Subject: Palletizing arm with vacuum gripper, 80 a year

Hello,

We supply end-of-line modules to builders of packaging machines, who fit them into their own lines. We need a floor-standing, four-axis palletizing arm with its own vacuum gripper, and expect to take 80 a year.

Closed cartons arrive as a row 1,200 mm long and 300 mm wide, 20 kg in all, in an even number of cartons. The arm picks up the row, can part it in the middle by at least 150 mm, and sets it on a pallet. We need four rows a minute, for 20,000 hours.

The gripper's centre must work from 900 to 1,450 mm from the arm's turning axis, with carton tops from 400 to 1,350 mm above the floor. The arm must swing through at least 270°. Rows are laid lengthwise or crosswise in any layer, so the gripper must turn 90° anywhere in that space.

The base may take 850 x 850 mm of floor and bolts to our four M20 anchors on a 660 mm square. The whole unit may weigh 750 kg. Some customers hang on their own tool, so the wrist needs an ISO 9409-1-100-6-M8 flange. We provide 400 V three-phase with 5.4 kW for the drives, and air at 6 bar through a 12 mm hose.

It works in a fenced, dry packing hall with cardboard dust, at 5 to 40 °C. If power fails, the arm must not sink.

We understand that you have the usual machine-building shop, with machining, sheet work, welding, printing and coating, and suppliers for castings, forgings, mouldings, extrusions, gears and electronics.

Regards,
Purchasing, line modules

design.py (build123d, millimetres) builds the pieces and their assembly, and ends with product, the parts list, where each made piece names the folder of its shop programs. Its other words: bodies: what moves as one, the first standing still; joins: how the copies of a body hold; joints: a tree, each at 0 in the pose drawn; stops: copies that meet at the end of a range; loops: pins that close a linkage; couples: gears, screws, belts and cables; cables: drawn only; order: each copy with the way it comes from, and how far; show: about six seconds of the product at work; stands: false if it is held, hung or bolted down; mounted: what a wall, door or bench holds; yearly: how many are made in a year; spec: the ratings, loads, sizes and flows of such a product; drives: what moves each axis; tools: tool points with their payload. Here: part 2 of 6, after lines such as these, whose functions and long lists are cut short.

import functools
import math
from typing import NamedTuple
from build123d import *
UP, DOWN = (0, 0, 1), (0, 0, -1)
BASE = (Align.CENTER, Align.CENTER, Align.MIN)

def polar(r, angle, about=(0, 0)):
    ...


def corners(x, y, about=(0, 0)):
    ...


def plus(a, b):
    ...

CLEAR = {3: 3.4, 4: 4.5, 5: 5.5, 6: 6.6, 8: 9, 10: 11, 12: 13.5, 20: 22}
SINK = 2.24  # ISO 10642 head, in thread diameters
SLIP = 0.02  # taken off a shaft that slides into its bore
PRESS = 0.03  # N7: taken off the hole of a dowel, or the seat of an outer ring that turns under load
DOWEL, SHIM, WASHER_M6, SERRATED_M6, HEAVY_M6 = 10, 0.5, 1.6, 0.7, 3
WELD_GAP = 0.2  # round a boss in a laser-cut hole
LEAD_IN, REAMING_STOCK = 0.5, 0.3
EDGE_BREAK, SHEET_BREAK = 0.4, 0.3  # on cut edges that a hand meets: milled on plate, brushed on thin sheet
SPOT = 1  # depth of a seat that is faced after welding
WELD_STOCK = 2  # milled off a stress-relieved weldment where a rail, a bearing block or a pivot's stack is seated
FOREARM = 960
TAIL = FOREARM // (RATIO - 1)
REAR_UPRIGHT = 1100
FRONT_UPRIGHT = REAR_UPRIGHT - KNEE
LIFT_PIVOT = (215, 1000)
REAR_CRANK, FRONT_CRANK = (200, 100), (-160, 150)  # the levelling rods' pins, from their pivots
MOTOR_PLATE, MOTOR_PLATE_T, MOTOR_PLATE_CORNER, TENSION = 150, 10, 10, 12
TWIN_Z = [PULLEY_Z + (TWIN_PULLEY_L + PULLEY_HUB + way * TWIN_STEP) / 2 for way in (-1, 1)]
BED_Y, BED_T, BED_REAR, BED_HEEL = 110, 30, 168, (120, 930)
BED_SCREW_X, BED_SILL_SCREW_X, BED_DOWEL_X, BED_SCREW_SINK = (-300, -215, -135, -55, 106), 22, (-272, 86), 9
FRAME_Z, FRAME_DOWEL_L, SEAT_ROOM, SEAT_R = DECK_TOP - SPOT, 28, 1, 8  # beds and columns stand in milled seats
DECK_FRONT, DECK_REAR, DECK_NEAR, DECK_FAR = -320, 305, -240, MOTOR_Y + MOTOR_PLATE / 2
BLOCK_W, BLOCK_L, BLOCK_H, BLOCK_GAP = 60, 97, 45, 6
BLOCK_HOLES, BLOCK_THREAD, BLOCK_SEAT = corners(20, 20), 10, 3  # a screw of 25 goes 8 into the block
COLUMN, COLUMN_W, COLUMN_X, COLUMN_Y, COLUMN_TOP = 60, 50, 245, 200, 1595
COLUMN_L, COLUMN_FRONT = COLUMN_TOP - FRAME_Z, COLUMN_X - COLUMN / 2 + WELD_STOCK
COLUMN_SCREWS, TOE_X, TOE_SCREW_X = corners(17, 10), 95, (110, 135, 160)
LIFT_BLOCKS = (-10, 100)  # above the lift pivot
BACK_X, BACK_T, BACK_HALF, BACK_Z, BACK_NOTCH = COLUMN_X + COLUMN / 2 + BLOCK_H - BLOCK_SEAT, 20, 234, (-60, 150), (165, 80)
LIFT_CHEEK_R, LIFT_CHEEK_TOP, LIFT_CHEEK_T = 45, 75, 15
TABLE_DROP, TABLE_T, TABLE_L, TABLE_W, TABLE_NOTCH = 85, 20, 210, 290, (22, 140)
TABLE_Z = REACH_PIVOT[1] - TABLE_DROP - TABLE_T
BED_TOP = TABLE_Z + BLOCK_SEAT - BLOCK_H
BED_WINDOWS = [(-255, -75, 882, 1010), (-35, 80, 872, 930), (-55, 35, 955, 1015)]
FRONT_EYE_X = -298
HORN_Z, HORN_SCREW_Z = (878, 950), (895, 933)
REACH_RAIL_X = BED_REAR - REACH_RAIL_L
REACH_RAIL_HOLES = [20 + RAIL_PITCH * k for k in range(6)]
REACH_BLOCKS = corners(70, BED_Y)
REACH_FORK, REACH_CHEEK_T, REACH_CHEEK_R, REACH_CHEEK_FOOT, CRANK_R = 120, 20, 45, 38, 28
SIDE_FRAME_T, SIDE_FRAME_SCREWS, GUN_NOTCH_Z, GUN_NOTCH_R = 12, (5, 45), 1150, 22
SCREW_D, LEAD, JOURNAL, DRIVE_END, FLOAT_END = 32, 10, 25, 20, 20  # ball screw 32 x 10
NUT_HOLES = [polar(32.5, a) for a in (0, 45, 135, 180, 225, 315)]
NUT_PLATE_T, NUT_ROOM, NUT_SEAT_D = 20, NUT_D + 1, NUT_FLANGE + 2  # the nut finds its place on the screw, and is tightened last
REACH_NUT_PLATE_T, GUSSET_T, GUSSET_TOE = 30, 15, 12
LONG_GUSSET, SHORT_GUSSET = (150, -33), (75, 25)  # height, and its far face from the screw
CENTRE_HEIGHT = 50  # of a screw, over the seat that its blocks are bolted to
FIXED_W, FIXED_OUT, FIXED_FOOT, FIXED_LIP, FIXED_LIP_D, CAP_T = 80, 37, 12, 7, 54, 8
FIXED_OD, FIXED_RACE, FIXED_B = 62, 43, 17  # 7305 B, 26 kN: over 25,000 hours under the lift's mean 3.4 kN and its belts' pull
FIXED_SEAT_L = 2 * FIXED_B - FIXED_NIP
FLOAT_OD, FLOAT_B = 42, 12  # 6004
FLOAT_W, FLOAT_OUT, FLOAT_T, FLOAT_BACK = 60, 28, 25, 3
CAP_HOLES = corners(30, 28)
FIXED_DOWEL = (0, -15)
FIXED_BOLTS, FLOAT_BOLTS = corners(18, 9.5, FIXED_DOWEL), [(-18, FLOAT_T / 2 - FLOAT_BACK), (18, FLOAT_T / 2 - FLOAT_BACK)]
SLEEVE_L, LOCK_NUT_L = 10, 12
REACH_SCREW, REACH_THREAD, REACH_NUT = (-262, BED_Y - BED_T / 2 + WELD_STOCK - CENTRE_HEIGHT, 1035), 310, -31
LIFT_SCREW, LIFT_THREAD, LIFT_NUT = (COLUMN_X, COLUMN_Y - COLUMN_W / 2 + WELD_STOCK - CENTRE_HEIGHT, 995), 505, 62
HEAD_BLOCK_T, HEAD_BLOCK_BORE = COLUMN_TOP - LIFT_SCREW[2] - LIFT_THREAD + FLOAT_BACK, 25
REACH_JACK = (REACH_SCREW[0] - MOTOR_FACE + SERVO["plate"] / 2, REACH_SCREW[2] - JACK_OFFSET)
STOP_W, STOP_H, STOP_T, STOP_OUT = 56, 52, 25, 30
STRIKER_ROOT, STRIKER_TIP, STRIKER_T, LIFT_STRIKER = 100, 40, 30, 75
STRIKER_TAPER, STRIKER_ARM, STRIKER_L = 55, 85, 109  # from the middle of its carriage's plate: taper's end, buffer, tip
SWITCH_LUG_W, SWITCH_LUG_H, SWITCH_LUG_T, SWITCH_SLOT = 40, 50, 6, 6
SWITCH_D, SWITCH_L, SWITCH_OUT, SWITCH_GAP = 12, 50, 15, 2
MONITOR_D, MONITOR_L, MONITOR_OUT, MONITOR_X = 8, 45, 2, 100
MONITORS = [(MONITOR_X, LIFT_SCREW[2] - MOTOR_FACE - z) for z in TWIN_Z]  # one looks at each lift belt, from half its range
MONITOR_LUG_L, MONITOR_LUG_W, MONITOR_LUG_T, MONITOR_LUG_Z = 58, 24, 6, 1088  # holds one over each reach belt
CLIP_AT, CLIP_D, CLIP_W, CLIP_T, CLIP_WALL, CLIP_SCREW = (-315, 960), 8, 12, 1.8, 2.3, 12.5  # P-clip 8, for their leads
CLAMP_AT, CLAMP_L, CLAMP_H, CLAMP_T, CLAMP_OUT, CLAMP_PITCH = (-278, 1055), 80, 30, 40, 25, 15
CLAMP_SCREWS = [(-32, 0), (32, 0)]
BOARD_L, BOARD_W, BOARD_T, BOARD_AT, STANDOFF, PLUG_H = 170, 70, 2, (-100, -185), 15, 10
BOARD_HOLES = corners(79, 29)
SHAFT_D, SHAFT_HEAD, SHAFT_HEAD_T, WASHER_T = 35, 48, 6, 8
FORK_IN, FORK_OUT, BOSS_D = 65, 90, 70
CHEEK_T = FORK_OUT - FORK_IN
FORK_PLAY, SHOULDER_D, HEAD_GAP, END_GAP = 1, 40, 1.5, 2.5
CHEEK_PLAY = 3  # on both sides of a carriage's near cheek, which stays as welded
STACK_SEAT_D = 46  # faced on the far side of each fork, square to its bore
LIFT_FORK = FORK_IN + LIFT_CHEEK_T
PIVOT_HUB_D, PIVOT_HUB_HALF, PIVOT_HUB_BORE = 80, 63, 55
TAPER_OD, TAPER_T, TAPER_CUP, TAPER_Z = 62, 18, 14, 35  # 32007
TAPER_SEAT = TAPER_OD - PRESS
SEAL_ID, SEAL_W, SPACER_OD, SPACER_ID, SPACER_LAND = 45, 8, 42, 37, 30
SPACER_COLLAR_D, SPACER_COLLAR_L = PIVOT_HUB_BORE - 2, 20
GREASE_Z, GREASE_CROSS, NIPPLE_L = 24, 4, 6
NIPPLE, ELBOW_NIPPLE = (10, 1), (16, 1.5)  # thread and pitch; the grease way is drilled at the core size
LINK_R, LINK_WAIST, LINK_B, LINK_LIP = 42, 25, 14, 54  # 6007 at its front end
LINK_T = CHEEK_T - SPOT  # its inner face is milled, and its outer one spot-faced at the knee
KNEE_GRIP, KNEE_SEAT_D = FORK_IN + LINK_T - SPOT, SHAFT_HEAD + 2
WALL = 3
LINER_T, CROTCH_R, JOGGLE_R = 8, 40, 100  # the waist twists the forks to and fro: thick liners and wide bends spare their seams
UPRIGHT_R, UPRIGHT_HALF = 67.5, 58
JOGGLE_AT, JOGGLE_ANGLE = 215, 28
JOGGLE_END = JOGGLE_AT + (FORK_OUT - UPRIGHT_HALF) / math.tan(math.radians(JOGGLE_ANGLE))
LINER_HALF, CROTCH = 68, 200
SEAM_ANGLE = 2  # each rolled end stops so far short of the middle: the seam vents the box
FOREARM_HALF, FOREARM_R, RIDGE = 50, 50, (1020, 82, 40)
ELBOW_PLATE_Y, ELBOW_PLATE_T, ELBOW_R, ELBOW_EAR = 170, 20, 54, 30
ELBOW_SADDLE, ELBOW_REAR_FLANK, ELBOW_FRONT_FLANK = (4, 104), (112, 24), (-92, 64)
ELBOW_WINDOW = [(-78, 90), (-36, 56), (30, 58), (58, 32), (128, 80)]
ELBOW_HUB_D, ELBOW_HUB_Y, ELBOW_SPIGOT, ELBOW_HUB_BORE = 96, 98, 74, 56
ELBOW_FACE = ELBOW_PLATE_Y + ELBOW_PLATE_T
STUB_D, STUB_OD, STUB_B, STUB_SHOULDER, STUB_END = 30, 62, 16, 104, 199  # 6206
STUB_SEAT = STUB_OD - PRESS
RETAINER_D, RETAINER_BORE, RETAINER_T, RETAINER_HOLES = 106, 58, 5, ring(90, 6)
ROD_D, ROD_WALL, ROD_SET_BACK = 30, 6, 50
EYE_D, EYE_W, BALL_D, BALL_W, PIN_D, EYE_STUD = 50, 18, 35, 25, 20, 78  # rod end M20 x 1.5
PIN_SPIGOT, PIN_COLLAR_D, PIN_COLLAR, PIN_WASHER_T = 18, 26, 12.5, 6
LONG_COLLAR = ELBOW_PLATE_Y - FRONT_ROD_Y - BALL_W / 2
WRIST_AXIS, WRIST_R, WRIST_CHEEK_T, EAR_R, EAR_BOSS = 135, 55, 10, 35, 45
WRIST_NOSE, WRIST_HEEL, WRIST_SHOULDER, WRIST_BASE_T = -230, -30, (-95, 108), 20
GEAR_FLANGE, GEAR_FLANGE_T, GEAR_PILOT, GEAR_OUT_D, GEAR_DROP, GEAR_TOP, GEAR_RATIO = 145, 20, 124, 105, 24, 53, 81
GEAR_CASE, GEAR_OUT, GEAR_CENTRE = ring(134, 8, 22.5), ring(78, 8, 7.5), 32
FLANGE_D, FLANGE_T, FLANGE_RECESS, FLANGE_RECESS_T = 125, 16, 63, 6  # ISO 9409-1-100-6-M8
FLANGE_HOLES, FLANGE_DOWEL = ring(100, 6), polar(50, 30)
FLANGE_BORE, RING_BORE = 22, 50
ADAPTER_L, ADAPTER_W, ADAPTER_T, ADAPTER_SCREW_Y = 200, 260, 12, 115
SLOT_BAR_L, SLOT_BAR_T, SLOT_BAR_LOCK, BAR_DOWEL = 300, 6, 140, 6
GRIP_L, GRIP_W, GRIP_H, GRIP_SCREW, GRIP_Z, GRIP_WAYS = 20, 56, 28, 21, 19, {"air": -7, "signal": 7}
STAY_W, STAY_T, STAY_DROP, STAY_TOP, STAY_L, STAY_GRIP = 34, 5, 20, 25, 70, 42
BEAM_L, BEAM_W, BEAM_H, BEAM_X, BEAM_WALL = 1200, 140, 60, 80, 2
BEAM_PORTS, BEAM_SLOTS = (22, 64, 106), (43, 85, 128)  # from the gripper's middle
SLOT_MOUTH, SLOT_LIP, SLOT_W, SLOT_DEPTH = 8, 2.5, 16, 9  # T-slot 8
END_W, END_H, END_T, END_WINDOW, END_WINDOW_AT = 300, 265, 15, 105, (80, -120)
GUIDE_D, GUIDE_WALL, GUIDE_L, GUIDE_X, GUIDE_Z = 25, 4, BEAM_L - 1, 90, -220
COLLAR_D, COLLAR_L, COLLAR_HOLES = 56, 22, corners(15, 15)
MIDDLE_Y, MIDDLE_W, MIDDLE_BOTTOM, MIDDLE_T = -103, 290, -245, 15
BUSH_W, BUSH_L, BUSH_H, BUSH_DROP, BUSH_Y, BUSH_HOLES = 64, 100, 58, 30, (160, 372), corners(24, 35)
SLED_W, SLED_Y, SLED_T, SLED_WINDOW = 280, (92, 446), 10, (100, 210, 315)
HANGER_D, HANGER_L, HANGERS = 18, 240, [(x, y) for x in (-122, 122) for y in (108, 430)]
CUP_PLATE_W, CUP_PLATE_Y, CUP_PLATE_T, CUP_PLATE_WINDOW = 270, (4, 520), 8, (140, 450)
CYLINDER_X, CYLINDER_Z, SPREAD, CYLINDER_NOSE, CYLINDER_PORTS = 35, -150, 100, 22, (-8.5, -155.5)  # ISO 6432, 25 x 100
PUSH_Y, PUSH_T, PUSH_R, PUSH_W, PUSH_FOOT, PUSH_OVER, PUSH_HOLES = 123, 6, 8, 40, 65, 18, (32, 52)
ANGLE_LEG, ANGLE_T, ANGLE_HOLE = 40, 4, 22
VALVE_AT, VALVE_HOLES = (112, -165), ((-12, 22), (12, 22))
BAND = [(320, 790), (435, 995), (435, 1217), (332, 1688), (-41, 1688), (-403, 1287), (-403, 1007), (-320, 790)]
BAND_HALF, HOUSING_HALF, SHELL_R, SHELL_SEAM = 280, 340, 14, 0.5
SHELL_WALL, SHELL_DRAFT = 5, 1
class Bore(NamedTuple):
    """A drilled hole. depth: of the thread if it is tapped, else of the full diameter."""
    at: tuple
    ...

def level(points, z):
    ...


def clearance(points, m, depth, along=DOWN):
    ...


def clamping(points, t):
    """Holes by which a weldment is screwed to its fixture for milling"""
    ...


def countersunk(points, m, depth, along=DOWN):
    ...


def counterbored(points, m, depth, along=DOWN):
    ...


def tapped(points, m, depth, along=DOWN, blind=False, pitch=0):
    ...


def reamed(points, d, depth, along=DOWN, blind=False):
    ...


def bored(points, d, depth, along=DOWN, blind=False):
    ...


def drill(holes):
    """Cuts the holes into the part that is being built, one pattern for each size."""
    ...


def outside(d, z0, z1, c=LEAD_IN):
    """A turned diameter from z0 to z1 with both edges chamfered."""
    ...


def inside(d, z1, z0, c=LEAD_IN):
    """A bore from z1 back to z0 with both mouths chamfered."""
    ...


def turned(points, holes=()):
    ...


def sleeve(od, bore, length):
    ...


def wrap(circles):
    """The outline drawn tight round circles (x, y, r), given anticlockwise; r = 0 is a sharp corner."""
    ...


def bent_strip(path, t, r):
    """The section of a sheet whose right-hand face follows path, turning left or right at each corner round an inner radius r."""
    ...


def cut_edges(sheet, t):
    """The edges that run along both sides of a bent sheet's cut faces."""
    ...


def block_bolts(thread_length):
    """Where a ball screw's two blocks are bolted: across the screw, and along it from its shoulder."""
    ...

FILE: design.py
def band_wall(k, y):
    """Side k of the housing's band at y from the middle: its outward normal."""
    (x0, z0), (x1, z1) = BAND[k], BAND[k + 1]
    normal = Vector(z1 - z0, x0 - x1).normalized()
    return normal, normal.dot(Vector(x0, z0)) + (BAND_HALF - y) * math.tan(math.radians(SHELL_DRAFT))


def under_front(z, y, depth=SHELL_WALL):
    """The point at height z, that deep under the housing's lower front facet."""
    normal, distance = band_wall(6, y)
    return (distance - depth - normal.Y * z) / normal.X, z


ROOF = band_wall(3, COLUMN_Y + COLUMN_W / 2)[1] - SHELL_WALL
SIDE_FRAME = [(TOE_X, FRAME_Z), (COLUMN_FRONT, FRAME_Z), (COLUMN_FRONT, 1440), (65, ROOF), (-15, ROOF), (165, 1400), (165, 1200)]
SIDE_FRAME_HOLES = (tapped([(x, ROOF, SIDE_FRAME_T / 2) for x in SIDE_FRAME_SCREWS], 6, 14, (0, -1, 0), True)
                    + tapped([(x, FRAME_Z, SIDE_FRAME_T / 2) for x in TOE_SCREW_X], 6, 15, (0, 1, 0), True))
SIDE_FRAME_CLAMPING = clamping([(130, 900), (185, 900), (175, 1110)], SIDE_FRAME_T)


def make_side_frame():
    with BuildPart() as frame:
        with BuildSketch():
            Polygon(*SIDE_FRAME, align=None)
            with Locations((COLUMN_FRONT, GUN_NOTCH_Z)):  # the grease gun reaches the lift pivot here, at mid stroke
                Circle(GUN_NOTCH_R, mode=Mode.SUBTRACT)
        extrude(amount=SIDE_FRAME_T)
        drill(SIDE_FRAME_HOLES + SIDE_FRAME_CLAMPING)
    return frame.part


FRONT_NORMAL = band_wall(6, 0)[0]
HORN_SCREWS = [under_front(z, BED_Y + BED_T / 2) for z in HORN_SCREW_Z]
BED_SEAT, BED_GROOVE_W, BED_GROOVE_END = BED_T - WELD_STOCK, FLOAT_W + 2 * SEAT_ROOM, 120
BED_HOLES = (tapped([(REACH_RAIL_X + x, BED_TOP, BED_T / 2) for x in REACH_RAIL_HOLES], 8, 14, (0, -1, 0), True)
             + tapped(level(HORN_SCREWS, BED_T / 2), 6, 14, tuple(-FRONT_NORMAL), True) + tapped([(FRONT_EYE_X, BED_TOP, BED_T / 2)], 12, 25, (0, -1, 0), True)
             + tapped([(x, FRAME_Z, BED_T / 2) for x in BED_SCREW_X], 12, 18, (0, 1, 0), True) + tapped([(BED_SILL_SCREW_X, FRAME_Z, BED_T / 2)], 12, BED_WINDOWS[1][2] - FRAME_Z, (0, 1, 0))
             + reamed([(x, FRAME_Z, BED_T / 2) for x in BED_DOWEL_X], DOWEL, 16, (0, 1, 0), True))
BED_BLOCK_HOLES = (clearance([(REACH_SCREW[0] + v, REACH_SCREW[2] + u, BED_SEAT) for u, v in block_bolts(REACH_THREAD)], 8, BED_SEAT)
                   + reamed([(REACH_SCREW[0] + FIXED_DOWEL[1], REACH_SCREW[2], BED_SEAT)], DOWEL - PRESS, BED_SEAT))
REACH_BED_HOLES = (BED_HOLES + tapped(level(MONITORS, BED_T), MONITOR_D, BED_T, pitch=1) + tapped([(*REACH_JACK, BED_T)], 8, BED_T)
                   + tapped([(CLIP_AT[0] + CLIP_SCREW, CLIP_AT[1], BED_T)], 5, 10, blind=True))
GUIDE_BED_HOLES = BED_HOLES + tapped(level([plus(CLAMP_AT, p) for p in CLAMP_SCREWS], BED_T), 6, 13, blind=True)
BED_CLAMPING = clamping([(-285, 915), (-222, 1082), (128, 1082), (95, 975)], BED_T)


def bed_outline():
    low, high = (under_front(z, BED_Y + BED_T / 2) for z in HORN_Z)
    with BuildSketch() as outline:
        Polygon((DECK_FRONT, FRAME_Z), (BED_HEEL[0], FRAME_Z), BED_HEEL, (BED_REAR, BED_TOP - 40), (BED_REAR, BED_TOP),
                (DECK_FRONT, BED_TOP), (DECK_FRONT, high[1]), high, low, align=None)
        for x0, x1, z0, z1 in BED_WINDOWS:
            with Locations(((x0 + x1) / 2, (z0 + z1) / 2)):
                RectangleRounded(x1 - x0, z1 - z0, 25, mode=Mode.SUBTRACT)
    return outline.sketch


def make_reach_bed():
    """The far bed: both blocks of the reach screw sit in one groove, whose floor is the datum of its rail too."""
    with BuildPart() as bed:
        extrude(bed_outline(), BED_T)
        with BuildSketch(Plane.XY.offset(BED_SEAT)), Locations((BED_GROOVE_END, REACH_SCREW[2])):
            RectangleRounded(BED_GROOVE_END - DECK_FRONT + 2 * SEAT_R, BED_GROOVE_W, SEAT_R, align=(Align.MAX, Align.CENTER))
        extrude(amount=WELD_STOCK, mode=Mode.SUBTRACT)
        drill(REACH_BED_HOLES + BED_BLOCK_HOLES + BED_CLAMPING)
    return bed.part


def make_guide_bed():
    """The near bed: it carries only a rail."""
    with BuildPart() as bed:
        extrude(bed_outline(), BED_T)
        drill(GUIDE_BED_HOLES + BED_CLAMPING)
    return bed.part


REACH_MONITORS = [(z - MOTOR_PLATE_T, 0) for z in TWIN_Z]
MONITOR_LUG_HOLES = tapped(level(REACH_MONITORS, MONITOR_LUG_T), MONITOR_D, MONITOR_LUG_T, pitch=1)


def make_monitor_lug():
    with BuildPart() as lug:
        with BuildSketch() as outline:
            Rectangle(MONITOR_LUG_L, MONITOR_LUG_W, align=(Align.MIN, Align.CENTER))
            fillet(outline.vertices().group_by(Axis.X)[-1], 8)
        extrude(amount=MONITOR_LUG_T)
        drill(MONITOR_LUG_HOLES)
    return lug.part


STOP_HOLES = tapped([(0, STOP_OUT, STOP_T)], 8, STOP_T)


def make_stop_block():
    with BuildPart() as block:
        Box(STOP_W, STOP_H, STOP_T, align=(Align.CENTER, Align.MIN, Align.MIN))
        drill(STOP_HOLES)
    return block.part


def make_striker():
    edge = [(-TABLE_T / 2, STRIKER_ROOT / 2), (TABLE_T / 2, STRIKER_ROOT / 2), (STRIKER_TAPER, STRIKER_TIP / 2), (STRIKER_L, STRIKER_TIP / 2)]
    with BuildPart() as striker:
        with BuildSketch() as outline:
            Polygon(*[(x, -y) for x, y in edge], *edge[::-1], align=None)
            fillet(outline.vertices().group_by(Axis.X)[2], 15)
        extrude(amount=STRIKER_T)
    return striker.part


def make_switch_lug():
    with BuildPart() as lug:
        with BuildSketch() as outline:
            Rectangle(SWITCH_LUG_W, SWITCH_LUG_H, align=(Align.CENTER, Align.MIN))
            fillet(outline.vertices().group_by(Axis.Y)[-1], 8)
            with Locations((0, STOP_OUT)):  # sets the point at which the switch trips
                SlotCenterToCenter(SWITCH_SLOT, SWITCH_D + 0.5, mode=Mode.SUBTRACT)
        extrude(amount=SWITCH_LUG_T)
    return lug.part


def make_junction_board():
    with BuildPart() as board:
        Box(BOARD_L, BOARD_W, BOARD_T, align=BASE)
        with Locations(*BOARD_HOLES):
            Hole(4.3 / 2)
    return board.part


# ================================================================ slides
TABLE_HOLES = clearance(level([plus(b, h) for b in REACH_BLOCKS for h in BLOCK_HOLES], TABLE_T), 8, TABLE_T)
TABLE_CLAMPING = clamping([(-85, -55), (-85, 35), (60, -55), (60, 55)], TABLE_T)


def block_lanes(rail):
    """The two grooves in which a carriage's blocks sit, each from and to. The far blocks are pushed against their groove's inner wall; the near ones float."""
    return [(rail - BLOCK_W / 2, rail + BLOCK_W / 2 + 1), (-rail - BLOCK_W / 2 - 1, -rail + BLOCK_W / 2 + 1)]


def make_reach_table():
    with BuildPart() as table:
        with BuildSketch():
            RectangleRounded(TABLE_L, TABLE_W, 6)
            with Locations((TABLE_L / 2, 0)):  # clears the rear upright's foot
                RectangleRounded(2 * TABLE_NOTCH[0], TABLE_NOTCH[1], 8, mode=Mode.SUBTRACT)
        extrude(amount=TABLE_T)
        for start, end in block_lanes(BED_Y):
            with Locations((0, start)):
                Box(TABLE_L, end - start, BLOCK_SEAT, align=(Align.CENTER, Align.MIN, Align.MIN), mode=Mode.SUBTRACT)
        drill(TABLE_HOLES + TABLE_CLAMPING)
    return table.part


def far_cheek_holes(t):
    """The shaft's bore, and round it the seat of the shim."""
    return [Bore((0, 0, t), DOWN, SHAFT_D, t, "bored"), Bore((0, 0, t), DOWN, STACK_SEAT_D, WELD_STOCK, "bored", True)]


CHEEK_FEET = [(-REACH_CHEEK_FOOT, -TABLE_DROP, 0), (REACH_CHEEK_FOOT, -TABLE_DROP, 0)]
REACH_CHEEK_HOLES = far_cheek_holes(REACH_CHEEK_T)
CRANK_HOLES = bored([(0, 0, REACH_CHEEK_T)], SHOULDER_D, REACH_CHEEK_T) + [Bore((*REAR_CRANK, REACH_CHEEK_T), DOWN, PIN_D + WELD_GAP, REACH_CHEEK_T)]


def make_reach_cheek():
    with BuildPart() as cheek:
        extrude(wrap(CHEEK_FEET + [(0, 0, REACH_CHEEK_R)]), REACH_CHEEK_T)
        drill(REACH_CHEEK_HOLES)
    return cheek.part


def make_crank_cheek():
    with BuildPart() as cheek:
        extrude(wrap(CHEEK_FEET + [(*REAR_CRANK, CRANK_R), (0, 0, REACH_CHEEK_R)]), REACH_CHEEK_T)
        extrude(wrap([(70, 15, 28), (145, 68, 12)]), REACH_CHEEK_T, mode=Mode.SUBTRACT)
        drill(CRANK_HOLES)
    return cheek.part


def nut_plate_holes(t):
    seat = t - SPOT
    return bored([(0, 0, seat)], NUT_ROOM, seat) + tapped(level(NUT_HOLES, seat), 8, seat)


def nut_plate(outline, t):
    with BuildPart() as plate:
        with BuildSketch():
            Polygon(*outline, align=None)
        extrude(amount=t)
        with Locations((0, 0, t)):
            Hole(NUT_SEAT_D / 2, SPOT)
        drill(nut_plate_holes(t))
    return plate.part


def make_reach_nut_plate():
    top = REACH_SCREW[2] - TABLE_Z
    return nut_plate([(48, -48), (48, 38), (-45, 38), (-58, 25), (top, 25), (top, -115), (top + 15, -115)], REACH_NUT_PLATE_T)


def make_lift_nut_plate():
    back, cheek = BACK_X - LIFT_SCREW[0], LIFT_FORK - LIFT_SCREW[1]
    return nut_plate([(-48, cheek), (back, cheek), (back, 38), (-30, 38), (-48, 20)], NUT_PLATE_T)


GUSSET_ROOT = REACH_NUT + SPOT - REACH_NUT_PLATE_T
GUSSET_W = TABLE_L / 2 + GUSSET_ROOT


def gusset(height):
    with BuildPart() as rib:
        with BuildSketch():
            Polygon((0, 0), (-GUSSET_W, 0), (-GUSSET_W, -GUSSET_TOE), (-GUSSET_TOE, -height), (0, -height), align=None)
        extrude(amount=GUSSET_T)
    return rib.part


def make_long_gusset():
    return gusset(LONG_GUSSET[0])


def make_short_gusset():
    return gusset(SHORT_GUSSET[0])


BACK_HOLES = clearance([(y * COLUMN_Y + u, z + v, BACK_T) for y in (-1, 1) for z in LIFT_BLOCKS for u, v in BLOCK_HOLES], 8, BACK_T)
BACK_CLAMPING = clamping(corners(120, 30), BACK_T)


def make_lift_back():
    with BuildPart() as plate:
        with BuildSketch():
            with Locations((0, sum(BACK_Z) / 2)):
                RectangleRounded(2 * BACK_HALF, BACK_Z[1] - BACK_Z[0], 6)
            with Locations((0, BACK_NOTCH[1])):  # the rear upright leans back into it
                RectangleRounded(2 * BACK_NOTCH[0], 200, 30, align=(Align.CENTER, Align.MIN), mode=Mode.SUBTRACT)
            with Locations((0, 10)):
                Circle(38, mode=Mode.SUBTRACT)
        extrude(amount=BACK_T)
        for start, end in block_lanes(COLUMN_Y):
            with Locations((start, BACK_Z[0])):
                Box(end - start, BACK_Z[1] - BACK_Z[0], BLOCK_SEAT, align=Align.MIN, mode=Mode.SUBTRACT)
        drill(BACK_HOLES + BACK_CLAMPING)
    return plate.part


LIFT_CHEEK_HOLES, HEAD_CHEEK_HOLES = far_cheek_holes(LIFT_CHEEK_T), bored([(0, 0, LIFT_CHEEK_T)], SHOULDER_D, LIFT_CHEEK_T)


def lift_cheek(holes):
    back = BACK_X - LIFT_PIVOT[0]
    with BuildPart() as cheek:
        extrude(wrap([(back, -LIFT_CHEEK_R, 0), (back, LIFT_CHEEK_TOP, 0), (0, 0, LIFT_CHEEK_R)]), LIFT_CHEEK_T)
        drill(holes)
    return cheek.part


def make_lift_cheek():
    return lift_cheek(LIFT_CHEEK_HOLES)


def make_head_cheek():
    return lift_cheek(HEAD_CHEEK_HOLES)


FIXED_SEAT = bored([(0, 0, -FIXED_SEAT_L)], FIXED_OD, FIXED_SEAT_L, UP, True)
FIXED_CAP_HOLES = tapped(level(CAP_HOLES, -FIXED_SEAT_L), 6, 14, UP, True)
FIXED_FOOT_HOLES = (tapped([(u, CENTRE_HEIGHT, v) for u, v in FIXED_BOLTS], 8, 14, (0, -1, 0), True)
                    + reamed([(0, CENTRE_HEIGHT, FIXED_DOWEL[1])], DOWEL, 13, (0, -1, 0), True))


def make_fixed_block():
    with BuildPart() as block:
        with Locations((0, CENTRE_HEIGHT, FIXED_LIP)):
            Box(FLOAT_W, FIXED_FOOT, FIXED_SEAT_L + FIXED_LIP, align=(Align.CENTER, Align.MAX, Align.MAX))  # narrow, to clear the lift's rail block
        with Locations((0, -FIXED_OUT, FIXED_LIP)):
            Box(FIXED_W, CENTRE_HEIGHT + FIXED_OUT - FIXED_FOOT, FIXED_SEAT_L + FIXED_LIP, align=(Align.CENTER, Align.MIN, Align.MAX))
        Hole(FIXED_LIP_D / 2)
        drill(FIXED_SEAT + FIXED_CAP_HOLES + FIXED_FOOT_HOLES)
    return block.part


BEARING_CAP_HOLES = clearance(level(CAP_HOLES, CAP_T), 6, CAP_T)


def make_bearing_cap():
    with BuildPart() as cap:
        with BuildSketch():
            RectangleRounded(FIXED_W, 2 * FIXED_OUT, 6)
            Circle(FIXED_LIP_D / 2, mode=Mode.SUBTRACT)
        extrude(amount=CAP_T)
        drill(BEARING_CAP_HOLES)
    return cap.part


FLOAT_SEAT = bored([(0, 0, -FLOAT_BACK)], FLOAT_OD, FLOAT_T, UP)
FLOAT_FOOT_HOLES = tapped([(u, CENTRE_HEIGHT, v) for u, v in FLOAT_BOLTS], 8, 14, (0, -1, 0), True)
HEAD_BLOCK_SEAT = bored([(0, 0, -FLOAT_BACK)], FLOAT_OD, FLOAT_T, UP, True)


def end_block(length, holes):
    """The housing in which a ball screw's free bearing floats."""
    with BuildPart() as block:
        with Locations((0, CENTRE_HEIGHT, -FLOAT_BACK)):
            Box(FLOAT_W, CENTRE_HEIGHT + FLOAT_OUT, length, align=(Align.CENTER, Align.MAX, Align.MIN))
        drill(holes + FLOAT_FOOT_HOLES)
    return block.part


def make_floating_block():
    return end_block(FLOAT_T, FLOAT_SEAT)


def make_head_block():
    return end_block(HEAD_BLOCK_T, HEAD_BLOCK_SEAT + [Bore((0, 0, -FLOAT_BACK), UP, HEAD_BLOCK_BORE, HEAD_BLOCK_T)])


SCREW_SLEEVE_SECTION = sleeve(SCREW_D, JOURNAL + 0.2, SLEEVE_L)


def make_screw_sleeve():
    return turned(SCREW_SLEEVE_SECTION)


# ================================================================ pivots
SEAT = [(TAPER_SEAT + 2, PIVOT_HUB_HALF), (TAPER_SEAT, PIVOT_HUB_HALF - 1), (TAPER_SEAT, TAPER_Z), (PIVOT_HUB_BORE, TAPER_Z)]
PIVOT_HUB_SECTION = outside(PIVOT_HUB_D, -PIVOT_HUB_HALF, PIVOT_HUB_HALF) + SEAT + [(d, -z) for d, z in SEAT[::-1]]
FORK_BOSS_SECTION = [*outside(BOSS_D, 0, CHEEK_T - LEAD_IN), (STACK_SEAT_D, CHEEK_T - LEAD_IN), (STACK_SEAT_D - 2 * LEAD_IN, CHEEK_T), *inside(SHAFT_D, CHEEK_T, 0)]
HEAD_BOSS_SECTION = sleeve(BOSS_D, SHOULDER_D, CHEEK_T - FORK_PLAY)
EAR_BOSS_SECTION = sleeve(EAR_BOSS, PIN_D, CHEEK_T)
SEAL_RING_L = FORK_IN - TAPER_Z - TAPER_T
SEAL_RING_SECTION = outside(SEAL_ID, 0, SEAL_RING_L, 1) + inside(SHAFT_D, SEAL_RING_L, 0)
LINK_SPACER_L = REACH_FORK - REACH_CHEEK_T - FORK_IN - LINK_B
LINK_SPACER_SECTION = [(SEAL_ID, 0), (SEAL_ID, 2), *outside(LINK_LIP - 1, 2, LINK_SPACER_L - 3), (SEAL_ID, LINK_SPACER_L - 3), (SEAL_ID, LINK_SPACER_L),
                       *inside(SHAFT_D + 0.2, LINK_SPACER_L, 0)]  # the link's lip holds it in line for the shaft
SPACER_COLLAR_Z = [TAPER_Z + way * SPACER_COLLAR_L / 2 for way in (-1, 1)]
SPACER_TUBE_SECTION = [*outside(SPACER_OD, 0, 2 * TAPER_Z)[:2], (SPACER_OD, SPACER_COLLAR_Z[0]), *outside(SPACER_COLLAR_D, *SPACER_COLLAR_Z, 1), (SPACER_OD, SPACER_COLLAR_Z[1]),
                       *outside(SPACER_OD, 0, 2 * TAPER_Z)[2:], (SPACER_ID, 2 * TAPER_Z), (SPACER_ID, SPACER_LAND + 1), *inside(SHAFT_D + 0.1, SPACER_LAND, 0)[1:]]
SPACER_TUBE_HOLES = [Bore((SPACER_OD / 2, 0, TAPER_Z + GREASE_Z), (-1, 0, 0), GREASE_CROSS, SPACER_OD / 4)]
END_WASHER_SECTION = outside(SHAFT_HEAD, 0, WASHER_T) + [(SINK * 10, WASHER_T), (CLEAR[10], WASHER_T - (SINK * 10 - CLEAR[10]) / 2), (CLEAR[10], 0)]


def make_pivot_hub():
    return turned(PIVOT_HUB_SECTION)


def make_fork_boss():
    return turned(FORK_BOSS_SECTION)


def make_head_boss():
    return turned(HEAD_BOSS_SECTION)


def make_ear_boss():
    return turned(EAR_BOSS_SECTION)


def make_seal_ring():
    return turned(SEAL_RING_SECTION)


def make_link_spacer():
    return turned(LINK_SPACER_SECTION)


def make_spacer_tube():
    """Its length sets the bearings' preload: it is turned 70.8 long, and ground to what its hub and bearings measure, 70.0 to 70.6, less 0.03.
    Its collar lies in the hub's bore, and holds it within 1 of the axis for the shaft."""
    return turned(SPACER_TUBE_SECTION, SPACER_TUBE_HOLES)


def make_pivot_shim():
    """Lies in a carriage's far cheek. It is cut from 3 thick and ground to suit, so that both feet of the pantograph stand in one plane and the short links are free of side load."""
    with BuildPart() as shim:
        Cylinder((STACK_SEAT_D - 0.4) / 2, WELD_STOCK, align=BASE)
        Hole((SHAFT_D + 1) / 2)
    return shim.part


def make_end_washer():
    return turned(END_WASHER_SECTION)


def shaft_section(grip, top, shoulder=0):
    """A pivot shaft whose end washer lies at -grip; top: its outline from the head on; shoulder: where it bears on the bearings' stack."""
    d, wide, end, head = SHAFT_D - SLIP, SHOULDER_D - SLIP, END_GAP - grip, top[0][1]
    neck = [(d, shoulder), (wide - 1, shoulder), (wide, shoulder + LEAD_IN), (wide, head)] if shoulder else [(d, head)]
    return [(0, end), (d - 2, end), (d, end + 1), *neck, *top, (0, top[-1][1])]


def shaft_head(face):
    """Stands clear of the fork's near face."""
    return outside(SHAFT_HEAD, face + HEAD_GAP, face + SHAFT_HEAD_T)


def shaft_holes(grip, top, outlet, nipple=NIPPLE):
    """The end screw's hole, and the grease way from the nipple to a cross hole at outlet, between the taper bearings."""
    m, pitch = nipple
    return (tapped([(0, 0, END_GAP - grip)], 10, 22, UP, True) + tapped([(0, 0, top)], m, NIPPLE_L + 3, pitch=pitch)
            + [Bore((0, 0, top), DOWN, m - pitch, top - outlet + GREASE_CROSS / 2, blind=True)]
            + [Bore((SHAFT_D / 2, 0, outlet), (-1, 0, 0), GREASE_CROSS, SHAFT_D / 2)])


STUB = [*outside(SHAFT_HEAD, FORK_OUT + HEAD_GAP, STUB_SHOULDER - 4), (STUB_D + 8, STUB_SHOULDER - 4), (STUB_D + 8, STUB_SHOULDER), (STUB_D - SLIP, STUB_SHOULDER),
        (STUB_D - SLIP, STUB_END - 1), (STUB_D - SLIP - 2, STUB_END)]
STUB_THREAD = (STUB_D, 1.5, ELBOW_FACE - 2, STUB_END)
FOOT_FACE, LIFT_FACE = (cheek + CHEEK_PLAY - HEAD_GAP for cheek in (REACH_FORK, LIFT_FORK + CHEEK_PLAY))
PIVOT_SHAFT = shaft_section(FORK_OUT, shaft_head(FORK_OUT), FORK_IN), shaft_holes(FORK_OUT, FORK_OUT + SHAFT_HEAD_T, GREASE_Z)
KNEE_SHAFT = shaft_section(KNEE_GRIP, outside(SHAFT_HEAD, KNEE_GRIP, KNEE_GRIP + SHAFT_HEAD_T)), shaft_holes(KNEE_GRIP, KNEE_GRIP + SHAFT_HEAD_T, GREASE_Z)  # clamps the two loose links
LIFT_SHAFT = shaft_section(LIFT_FORK, shaft_head(LIFT_FACE), FORK_IN), shaft_holes(LIFT_FORK, LIFT_FACE + SHAFT_HEAD_T, GREASE_Z)
FOOT_SHAFT = shaft_section(REACH_FORK, shaft_head(FOOT_FACE), FORK_IN + LINK_B), shaft_holes(REACH_FORK, FOOT_FACE + SHAFT_HEAD_T, GREASE_Z + 6)
ELBOW_SHAFT = shaft_section(FORK_OUT, STUB, FORK_IN), shaft_holes(FORK_OUT, STUB_END, GREASE_Z + 8, ELBOW_NIPPLE)


def make_pivot_shaft():
    return turned(*PIVOT_SHAFT)


def make_knee_shaft():
    return turned(*KNEE_SHAFT)


def make_lift_shaft():
    return turned(*LIFT_SHAFT)


def make_foot_shaft():
    return turned(*FOOT_SHAFT)


def make_elbow_shaft():
    return turned(*ELBOW_SHAFT)


LINK_HOLES = bored([(0, 0, 0)], TAPER_SEAT, LINK_B, UP, True) + bored([(TAIL, 0, 0)], SHAFT_D, LINK_T, UP)


def make_short_link():
    with BuildPart() as link:
        with BuildSketch() as outline:
            with Locations((0, 0), (TAIL, 0)):
                Circle(LINK_R)
            Rectangle(TAIL, 2 * LINK_WAIST, align=(Align.MIN, Align.CENTER))
            fillet([v for v in outline.vertices() if abs(abs(v.Y) - LINK_WAIST) < 0.01], 40)
        extrude(amount=LINK_T)
        Hole(LINK_LIP / 2)
        with Locations((TAIL, 0, LINK_T)):
            Hole(KNEE_SEAT_D / 2, SPOT)
        drill(LINK_HOLES)
    return link.part


# ================================================================ uprights: x runs down from the top pivot, z across the arm
def upright_outline(length, inset=0):
    return wrap([(0, 0, UPRIGHT_R - inset), (length, 0, UPRIGHT_R - inset)])


def joggle_path(length):
    return [(length + UPRIGHT_R, UPRIGHT_HALF), (JOGGLE_END, UPRIGHT_HALF), (JOGGLE_AT, FORK_OUT), (-UPRIGHT_R, FORK_OUT)]


def side_section(length):
    return Plane.XZ * bent_strip(joggle_path(length), WALL, JOGGLE_R)

def upright_side(length, hubs):
    with BuildPart() as side:
        extrude(side_section(length), UPRIGHT_R, both=True)
        extrude(upright_outline(length), FORK_OUT, mode=Mode.INTERSECT)
        chamfer(cut_edges(side.part, WALL), SHEET_BREAK)
        Hole((BOSS_D + WELD_GAP) / 2)
        with Locations(*[(x, 0) for x in hubs]):
            Hole((PIVOT_HUB_D + WELD_GAP) / 2)
    return side.part


FRONT_HUBS, REAR_HUBS = [FRONT_UPRIGHT], [FRONT_UPRIGHT, REAR_UPRIGHT]


def make_front_upright_side():
    return upright_side(FRONT_UPRIGHT, FRONT_HUBS)


def make_rear_upright_side():
    return upright_side(REAR_UPRIGHT, REAR_HUBS)


def face_outline(start, end):
    """An upright's face plate seen from the front, from start to end: it fills the room between the sides and the fork's liner."""
    shift = WALL * math.tan(math.radians(JOGGLE_ANGLE / 2))
    edge = [(end, UPRIGHT_HALF - WALL), (JOGGLE_END - shift, UPRIGHT_HALF - WALL), (JOGGLE_AT - shift, FORK_OUT - WALL),
            (start, FORK_OUT - WALL), (start, LINER_HALF + LINER_T), (CROTCH + LINER_T, LINER_HALF + LINER_T)]
    with BuildSketch() as outline:
        Polygon(*edge, *[(x, -y) for x, y in edge[::-1]], align=None)
        for (x, y), r in ((edge[1], JOGGLE_R + WALL), (edge[2], JOGGLE_R), (edge[5], CROTCH_R + LINER_T)):
            fillet([outline.vertices().sort_by_distance((x, way * y))[0] for way in (1, -1)], r)
    return outline.sketch


def skin(outer, inner, first, last):
    """The strip between two outlines that lies above the seams at the centres first and last."""
    (x0, y0), (x1, y1) = polar(200, 180 - SEAM_ANGLE, first), polar(200, SEAM_ANGLE, last)
    with BuildSketch() as strip:
        add(outer)
        add(inner, mode=Mode.SUBTRACT)
        Polygon(first, last, (x1, y1), (x1, 300), (x0, 300), (x0, y0), align=None, mode=Mode.INTERSECT)
    return strip.sketch


def upright_face(length):
    with BuildPart() as plate:
        extrude(skin(upright_outline(length), upright_outline(length, WALL), (0, 0), (length, 0)), FORK_OUT, both=True)
        extrude(Plane.XZ * face_outline(-UPRIGHT_R - 1, length + UPRIGHT_R + 1), UPRIGHT_R + 1, both=True, mode=Mode.INTERSECT)
    return plate.part


def make_front_upright_face():
    return upright_face(FRONT_UPRIGHT)


def make_rear_upright_face():
    return upright_face(REAR_UPRIGHT)


LINER_PATH = [(-UPRIGHT_R, -LINER_HALF - LINER_T), (CROTCH + LINER_T, -LINER_HALF - LINER_T), (CROTCH + LINER_T, 0)]


def make_fork_liner():
    with BuildPart() as liner:
        extrude(Plane.XZ * bent_strip(LINER_PATH, LINER_T, CROTCH_R), UPRIGHT_R, both=True)
        extrude(upright_outline(FRONT_UPRIGHT), FORK_OUT, both=True, mode=Mode.INTERSECT)
        Hole((BOSS_D + WELD_GAP) / 2)
    return liner.part


# ================================================================ forearm: x runs back from the wrist pivot, y up
FOREARM_HUBS = [0, FOREARM, FOREARM + TAIL]
FOREARM_ENDS = [(0, 0, FOREARM_R), (FOREARM + TAIL, 0, FOREARM_R)]


def forearm_outline(circles, inset=0):
    return wrap([(x, y, r - inset) for x, y, r in circles])


def make_forearm_side():
    with BuildPart() as side:
        extrude(forearm_outline(FOREARM_ENDS + [RIDGE]), WALL)
        chamfer(side.edges().filter_by(Plane.XY), SHEET_BREAK)
        with Locations(*[(x, 0) for x in FOREARM_HUBS]):
            Hole((PIVOT_HUB_D + WELD_GAP) / 2)
    return side.part


def forearm_skin(circles):
    with BuildPart() as plate:
        extrude(skin(forearm_outline(circles), forearm_outline(circles, WALL), circles[0][:2], circles[1][:2]), FOREARM_HALF - WALL, both=True)
        chamfer(cut_edges(plate.part, WALL).filter_by(Axis.Z), SHEET_BREAK)  # at the open seams; the long edges are welded
    return plate.part


def make_forearm_back():
    return forearm_skin(FOREARM_ENDS + [RIDGE])


def make_forearm_belly():
    return forearm_skin(FOREARM_ENDS)


# ================================================================ levelling linkage
ELBOW_PLATE_HOLES = reamed(level([FRONT_CRANK, REAR_CRANK], ELBOW_PLATE_T), PIN_D, ELBOW_PLATE_T) + tapped(level(RETAINER_HOLES, ELBOW_PLATE_T), 6, 13, blind=True)


def make_elbow_plate():
    """Outline and window are broken by EDGE_BREAK on both sides; drawn square"""
    hub = [polar(ELBOW_R, a) for a in (200, 260, 312)]
    rear = [polar(ELBOW_EAR, a, REAR_CRANK) for a in (-58, 30, 112)]
    front = [polar(ELBOW_EAR, a, FRONT_CRANK) for a in (60, 150, 232)]
    with BuildPart() as plate:
        with BuildSketch():
            with BuildLine():
                for arc in (hub, (hub[2], ELBOW_REAR_FLANK, rear[0]), rear, (rear[2], ELBOW_SADDLE, front[0]), front, (front[2], ELBOW_FRONT_FLANK, hub[0])):
                    ThreePointArc(*arc)
            make_face()
        extrude(amount=ELBOW_PLATE_T)
        with BuildSketch() as window:
            Polygon(*ELBOW_WINDOW, align=None)
            fillet(window.vertices(), 5)
        extrude(amount=ELBOW_PLATE_T, mode=Mode.SUBTRACT)
        Hole((ELBOW_SPIGOT + WELD_GAP) / 2)
        drill(ELBOW_PLATE_HOLES)
    return plate.part


ELBOW_HUB_SECTION = [(ELBOW_HUB_D - 2, ELBOW_HUB_Y), (ELBOW_HUB_D, ELBOW_HUB_Y + 1), (ELBOW_HUB_D, ELBOW_PLATE_Y), (ELBOW_SPIGOT, ELBOW_PLATE_Y),
                     (ELBOW_SPIGOT, ELBOW_FACE - LEAD_IN), (ELBOW_SPIGOT - 1, ELBOW_FACE), (STUB_SEAT + 1, ELBOW_FACE), (STUB_SEAT, ELBOW_FACE - LEAD_IN),
                     (STUB_SEAT, ELBOW_FACE - STUB_B), (ELBOW_HUB_BORE, ELBOW_FACE - STUB_B), (ELBOW_HUB_BORE, STUB_SHOULDER + STUB_B),
                     (STUB_SEAT, STUB_SHOULDER + STUB_B), (STUB_SEAT, ELBOW_HUB_Y + 1), (STUB_SEAT + 2, ELBOW_HUB_Y)]
STUB_SPACER_L = ELBOW_FACE - STUB_SHOULDER - 2 * STUB_B
STUB_SPACER_SECTION = sleeve(STUB_D + 8, STUB_D + 0.2, STUB_SPACER_L)
RETAINER_SCREW_HOLES = clearance(level(RETAINER_HOLES, RETAINER_T), 6, RETAINER_T)


def make_elbow_hub():
    return turned(ELBOW_HUB_SECTION)


def make_stub_spacer():
    return turned(STUB_SPACER_SECTION)


def make_elbow_retainer():
    with BuildPart() as retainer:
        Cylinder(RETAINER_D / 2, RETAINER_T, align=BASE)
        Hole(RETAINER_BORE / 2)
        drill(RETAINER_SCREW_HOLES)
    return retainer.part


def rod_holes(span):
    return tapped([(0, 0, ROD_SET_BACK)], PIN_D, 36, UP, True, 1.5) + tapped([(0, 0, span - ROD_SET_BACK)], PIN_D, 36, DOWN, True, 1.5)


def levelling_rod(span):
    with BuildPart() as rod:
        with BuildSketch(Plane.XY.offset(ROD_SET_BACK)):
            Circle(ROD_D / 2)
            Circle(ROD_D / 2 - ROD_WALL, mode=Mode.SUBTRACT)
        extrude(amount=span - 2 * ROD_SET_BACK)
        drill(rod_holes(span))
    return rod.part


def make_rear_rod():
    return levelling_rod(FRONT_UPRIGHT)


def make_front_rod():
    return levelling_rod(FOREARM)


def rod_pin(collar, welded=False):
    d, end = PIN_D - SLIP, collar + BALL_W - LEAD_IN
    section = [(0, -PIN_SPIGOT), (d - 1, -PIN_SPIGOT), (d, LEAD_IN - PIN_SPIGOT), (d, 0), *outside(PIN_COLLAR_D, 0, collar), (d, collar), (d, end - LEAD_IN), (d - 1, end), (0, end)]
    return section, tapped([(0, 0, end)], 12, 19, DOWN, True) + ([] if welded else tapped([(0, 0, -PIN_SPIGOT)], 12, 19, UP, True))


def make_foot_pin():
    return turned(*rod_pin(PIN_COLLAR, welded=True))


def make_rod_pin():
    return turned(*rod_pin(PIN_COLLAR))


def make_long_rod_pin():
    return turned(*rod_pin(LONG_COLLAR))


# ================================================================ wrist
def make_wrist_cheek():
    with BuildPart() as cheek:
        extrude(wrap([(WRIST_NOSE, -WRIST_R, 0), (0, 0, WRIST_R), (*WRIST_SHOULDER, EAR_R), (*FRONT_CRANK, EAR_R)]), WRIST_CHEEK_T)
        Hole((BOSS_D + WELD_GAP) / 2)
        with Locations(FRONT_CRANK):
            Hole((EAR_BOSS + WELD_GAP) / 2)
    return cheek.part


GEAR_SEAT, GEAR_SEAT_D = WRIST_BASE_T - SPOT, GEAR_FLANGE + 2
WRIST_BASE_HOLES = bored([(0, 0, GEAR_SEAT)], GEAR_PILOT, GEAR_SEAT) + tapped(level(GEAR_CASE, 0), 5, GEAR_SEAT, UP)


def make_wrist_base():
    with BuildPart() as base:
        with Locations((WRIST_NOSE + WRIST_AXIS, 0)):
            Box(WRIST_HEEL - WRIST_NOSE, 2 * FORK_OUT, WRIST_BASE_T, align=(Align.MIN, Align.CENTER, Align.MIN))
        with Locations((0, 0, WRIST_BASE_T)):
            Hole(GEAR_SEAT_D / 2, SPOT)
        drill(WRIST_BASE_HOLES)
    return base.part


STAY_PATH = [(STAY_L, STAY_TOP), (0, STAY_TOP), (0, -STAY_DROP)]
STAY_HOLES = tapped([(STAY_GRIP + way * GRIP_SCREW, 0, STAY_TOP) for way in (-1, 1)], 6, STAY_T) + clearance([(0, 0, 0)], 12, STAY_T, (1, 0, 0))


def make_hose_stay():
    """Sits behind the near ear, under its screw, and carries the wrist's cable grip"""
    with BuildPart() as stay:
        extrude(Plane.XZ * bent_strip(STAY_PATH, STAY_T, STAY_T), STAY_W / 2, both=True)
        drill(STAY_HOLES)
    return stay.part


FLANGE_SECTION = [*outside(FLANGE_D, 0, FLANGE_T, 1), (GEAR_CENTRE - SLIP, FLANGE_T), (GEAR_CENTRE - SLIP, FLANGE_T + 3.5), (GEAR_CENTRE - SLIP - 1, FLANGE_T + 4),
                  (FLANGE_BORE, FLANGE_T + 4), (FLANGE_BORE, FLANGE_RECESS_T), (FLANGE_RECESS, FLANGE_RECESS_T), (FLANGE_RECESS, LEAD_IN), (FLANGE_RECESS + 1, 0)]
TOOL_FLANGE_HOLES = (counterbored(level(GEAR_OUT, 0), 6, FLANGE_T, UP) + tapped(level(FLANGE_HOLES, 0), 8, FLANGE_T, UP)
                     + reamed([(*FLANGE_DOWEL, 0)], 8 - PRESS, FLANGE_T, UP))
CENTRING_RING_SECTION = sleeve(FLANGE_RECESS - SLIP, RING_BORE, ADAPTER_T + FLANGE_RECESS_T - LEAD_IN)


def make_tool_flange():
    return turned(FLANGE_SECTION, TOOL_FLANGE_HOLES)


def make_centring_ring():
    return turned(CENTRING_RING_SECTION)


# ================================================================ gripper
ADAPTER_SCREWS = [p for x in BEAM_SLOTS[:2] for p in corners(x, ADAPTER_SCREW_Y)]
ADAPTER_DOWELS = [(way * BEAM_SLOTS[1], 0) for way in (-1, 1)]
ADAPTER_HOLES = (bored([(0, 0, 0)], FLANGE_RECESS, ADAPTER_T, UP) + countersunk(level(FLANGE_HOLES, 0), 8, ADAPTER_T, UP) + reamed([(*FLANGE_DOWEL, 0)], 8, ADAPTER_T, UP)
                 + clearance(level(ADAPTER_SCREWS, 0), 6, ADAPTER_T, UP) + reamed(level(ADAPTER_DOWELS, 0), BAR_DOWEL + SLIP, ADAPTER_T, UP))


def make_adapter_plate():
    with BuildPart() as plate:
        with BuildSketch():
            RectangleRounded(ADAPTER_L, ADAPTER_W, 10)
        extrude(amount=ADAPTER_T)
        drill(ADAPTER_HOLES)
    return plate.part


BAR_LOCKS = [(0, way * SLOT_BAR_LOCK) for way in (-1, 1)]
SLOT_BAR_HOLES = (tapped(level([(0, way * ADAPTER_SCREW_Y) for way in (-1, 1)] + BAR_LOCKS, SLOT_BAR_T), 6, SLOT_BAR_T)
                  + reamed([(0, 0, SLOT_BAR_T)], BAR_DOWEL - PRESS, SLOT_BAR_T))


def make_slot_bar():
    """Takes two of the adapter's screws, and stays clamped in a beam's slot by two screws of its own. The outer two carry the dowels by which the gripper finds its place again."""
    with BuildPart() as bar:
        with BuildSketch():
            RectangleRounded(SLOT_W - 0.5, SLOT_BAR_L, 3)
        extrude(amount=SLOT_BAR_T)
        drill(SLOT_BAR_HOLES)
    return bar.part


PORTS = [(x - BEAM_X, 0) for x in BEAM_PORTS]
BEAM_HOLES = tapped(level(PORTS, BEAM_L / 2), 8, 24) + tapped(level(PORTS, -BEAM_L / 2), 8, 24, UP)


def beam_section():
    mouths = [Pos(x - BEAM_X, way * BEAM_H / 2) * Rot(0, 0, 90 - 90 * way) for x in BEAM_SLOTS for way in (1, -1)] + [Pos(BEAM_W / 2, 0) * Rot(0, 0, -90)]
    sunk = (Align.CENTER, Align.MAX)
    with BuildSketch() as section:
        RectangleRounded(BEAM_W, BEAM_H, 3)
        RectangleRounded(BEAM_W - 2 * BEAM_WALL, BEAM_H - 2 * BEAM_WALL, 1, mode=Mode.SUBTRACT)
        with Locations(*PORTS):
            Rectangle(BEAM_WALL, BEAM_H)
            Circle(6.5)
            Circle(6.8 / 2, mode=Mode.SUBTRACT)
        with Locations(*mouths):
            Rectangle(SLOT_W + 2 * BEAM_WALL, SLOT_DEPTH + BEAM_WALL, align=sunk)
            Rectangle(SLOT_MOUTH, SLOT_DEPTH, align=sunk, mode=Mode.SUBTRACT)
            with Locations((0, -SLOT_LIP)):
                Rectangle(SLOT_W, SLOT_DEPTH - SLOT_LIP, align=sunk, mode=Mode.SUBTRACT)
    return section.sketch


def make_gripper_beam():
    with BuildPart() as beam:
        extrude(Pos(0, 0, -BEAM_L / 2) * beam_section(), BEAM_L, dir=UP)
        drill(BEAM_HOLES)
    return beam.part


GUIDES = [(-GUIDE_X, GUIDE_Z), (GUIDE_X, GUIDE_Z)]
END_BEAM_SCREWS = [(way * x, -BEAM_H / 2) for way in (-1, 1) for x in BEAM_PORTS]
END_COLLAR_SCREWS = [plus(g, h) for g in GUIDES for h in COLLAR_HOLES]
END_HOLES = countersunk(level(END_BEAM_SCREWS, END_T), 8, END_T) + countersunk(level(END_COLLAR_SCREWS, END_T), 6, END_T)


def make_end_plate():
    with BuildPart() as plate:
        with BuildSketch():
            RectangleRounded(END_W, END_H, 4, align=(Align.CENTER, Align.MAX))
            with Locations(*[(way * END_WINDOW_AT[0], END_WINDOW_AT[1]) for way in (-1, 1)]):
                Circle(END_WINDOW / 2, mode=Mode.SUBTRACT)
        extrude(amount=END_T)
        drill(END_HOLES)
    return plate.part


ANGLE_SCREWS = [(way * BEAM_SLOTS[2], -BEAM_H - ANGLE_HOLE) for way in (-1, 1)]
MIDDLE_HOLES = (reamed(level(GUIDES, MIDDLE_T), GUIDE_D + SLIP, MIDDLE_T) + tapped(level(ANGLE_SCREWS, MIDDLE_T), 6, MIDDLE_T)
                + [Bore((way * CYLINDER_X, CYLINDER_Z, MIDDLE_T), DOWN, CYLINDER_NOSE + 0.5, MIDDLE_T) for way in (-1, 1)]
                + tapped(level([plus(VALVE_AT, h) for h in VALVE_HOLES], MIDDLE_T), 4, MIDDLE_T))


def make_middle_plate():
    with BuildPart() as plate:
        with BuildSketch():
            with Locations((0, -BEAM_H)):
                RectangleRounded(MIDDLE_W, -MIDDLE_BOTTOM - BEAM_H, 4, align=(Align.CENTER, Align.MAX))
            with Locations((0, -BEAM_H - 35)):  # for the tubes
                SlotOverall(190, 40, mode=Mode.SUBTRACT)
            with Locations((0, GUIDE_Z + 10)):
                SlotOverall(110, 40, mode=Mode.SUBTRACT)
        extrude(amount=MIDDLE_T)
        drill(MIDDLE_HOLES)
    return plate.part


def make_guide_rod():
    with BuildPart() as rod:
        Cylinder(GUIDE_D / 2, GUIDE_L)
        Hole(GUIDE_D / 2 - GUIDE_WALL)
    return rod.part


COLLAR_SECTION = sleeve(COLLAR_D, GUIDE_D + SLIP, COLLAR_L)
ROD_COLLAR_HOLES = tapped(level(COLLAR_HOLES, COLLAR_L), 6, COLLAR_L)


def make_rod_collar():
    return turned(COLLAR_SECTION, ROD_COLLAR_HOLES)


BUSHES = [(x, y) for x in (-GUIDE_X, GUIDE_X) for y in BUSH_Y]
BUSH_SCREWS = [plus(b, h) for b in BUSHES for h in BUSH_HOLES]
PUSH_SCREWS = [(-CYLINDER_X, PUSH_Y + y) for y in PUSH_HOLES]
SLED_HOLES = clearance(level(BUSH_SCREWS, SLED_T), 6, SLED_T) + countersunk(level(HANGERS, SLED_T), 8, SLED_T) + tapped(level(PUSH_SCREWS, SLED_T), 6, SLED_T)


def make_sled_plate():
    with BuildPart() as plate:
        with BuildSketch():
            with Locations((0, sum(SLED_Y) / 2)):
                RectangleRounded(SLED_W, SLED_Y[1] - SLED_Y[0], 6)
            with Locations((0, SLED_WINDOW[2])):
                RectangleRounded(*SLED_WINDOW[:2], 20, mode=Mode.SUBTRACT)
        extrude(amount=SLED_T)
        chamfer(plate.edges().filter_by(Plane.XY), EDGE_BREAK)
        drill(SLED_HOLES)
    return plate.part


HANGER_HOLES = tapped([(0, 0, 0)], 8, 18, UP, True) + tapped([(0, 0, HANGER_L)], 8, 18, DOWN, True)


def make_hanger():
    with BuildPart() as hanger:
        Cylinder(HANGER_D / 2, HANGER_L, align=BASE)
        drill(HANGER_HOLES)
    return hanger.part


CUP_PLATE_HOLES = clearance(level(HANGERS, CUP_PLATE_T), 8, CUP_PLATE_T)
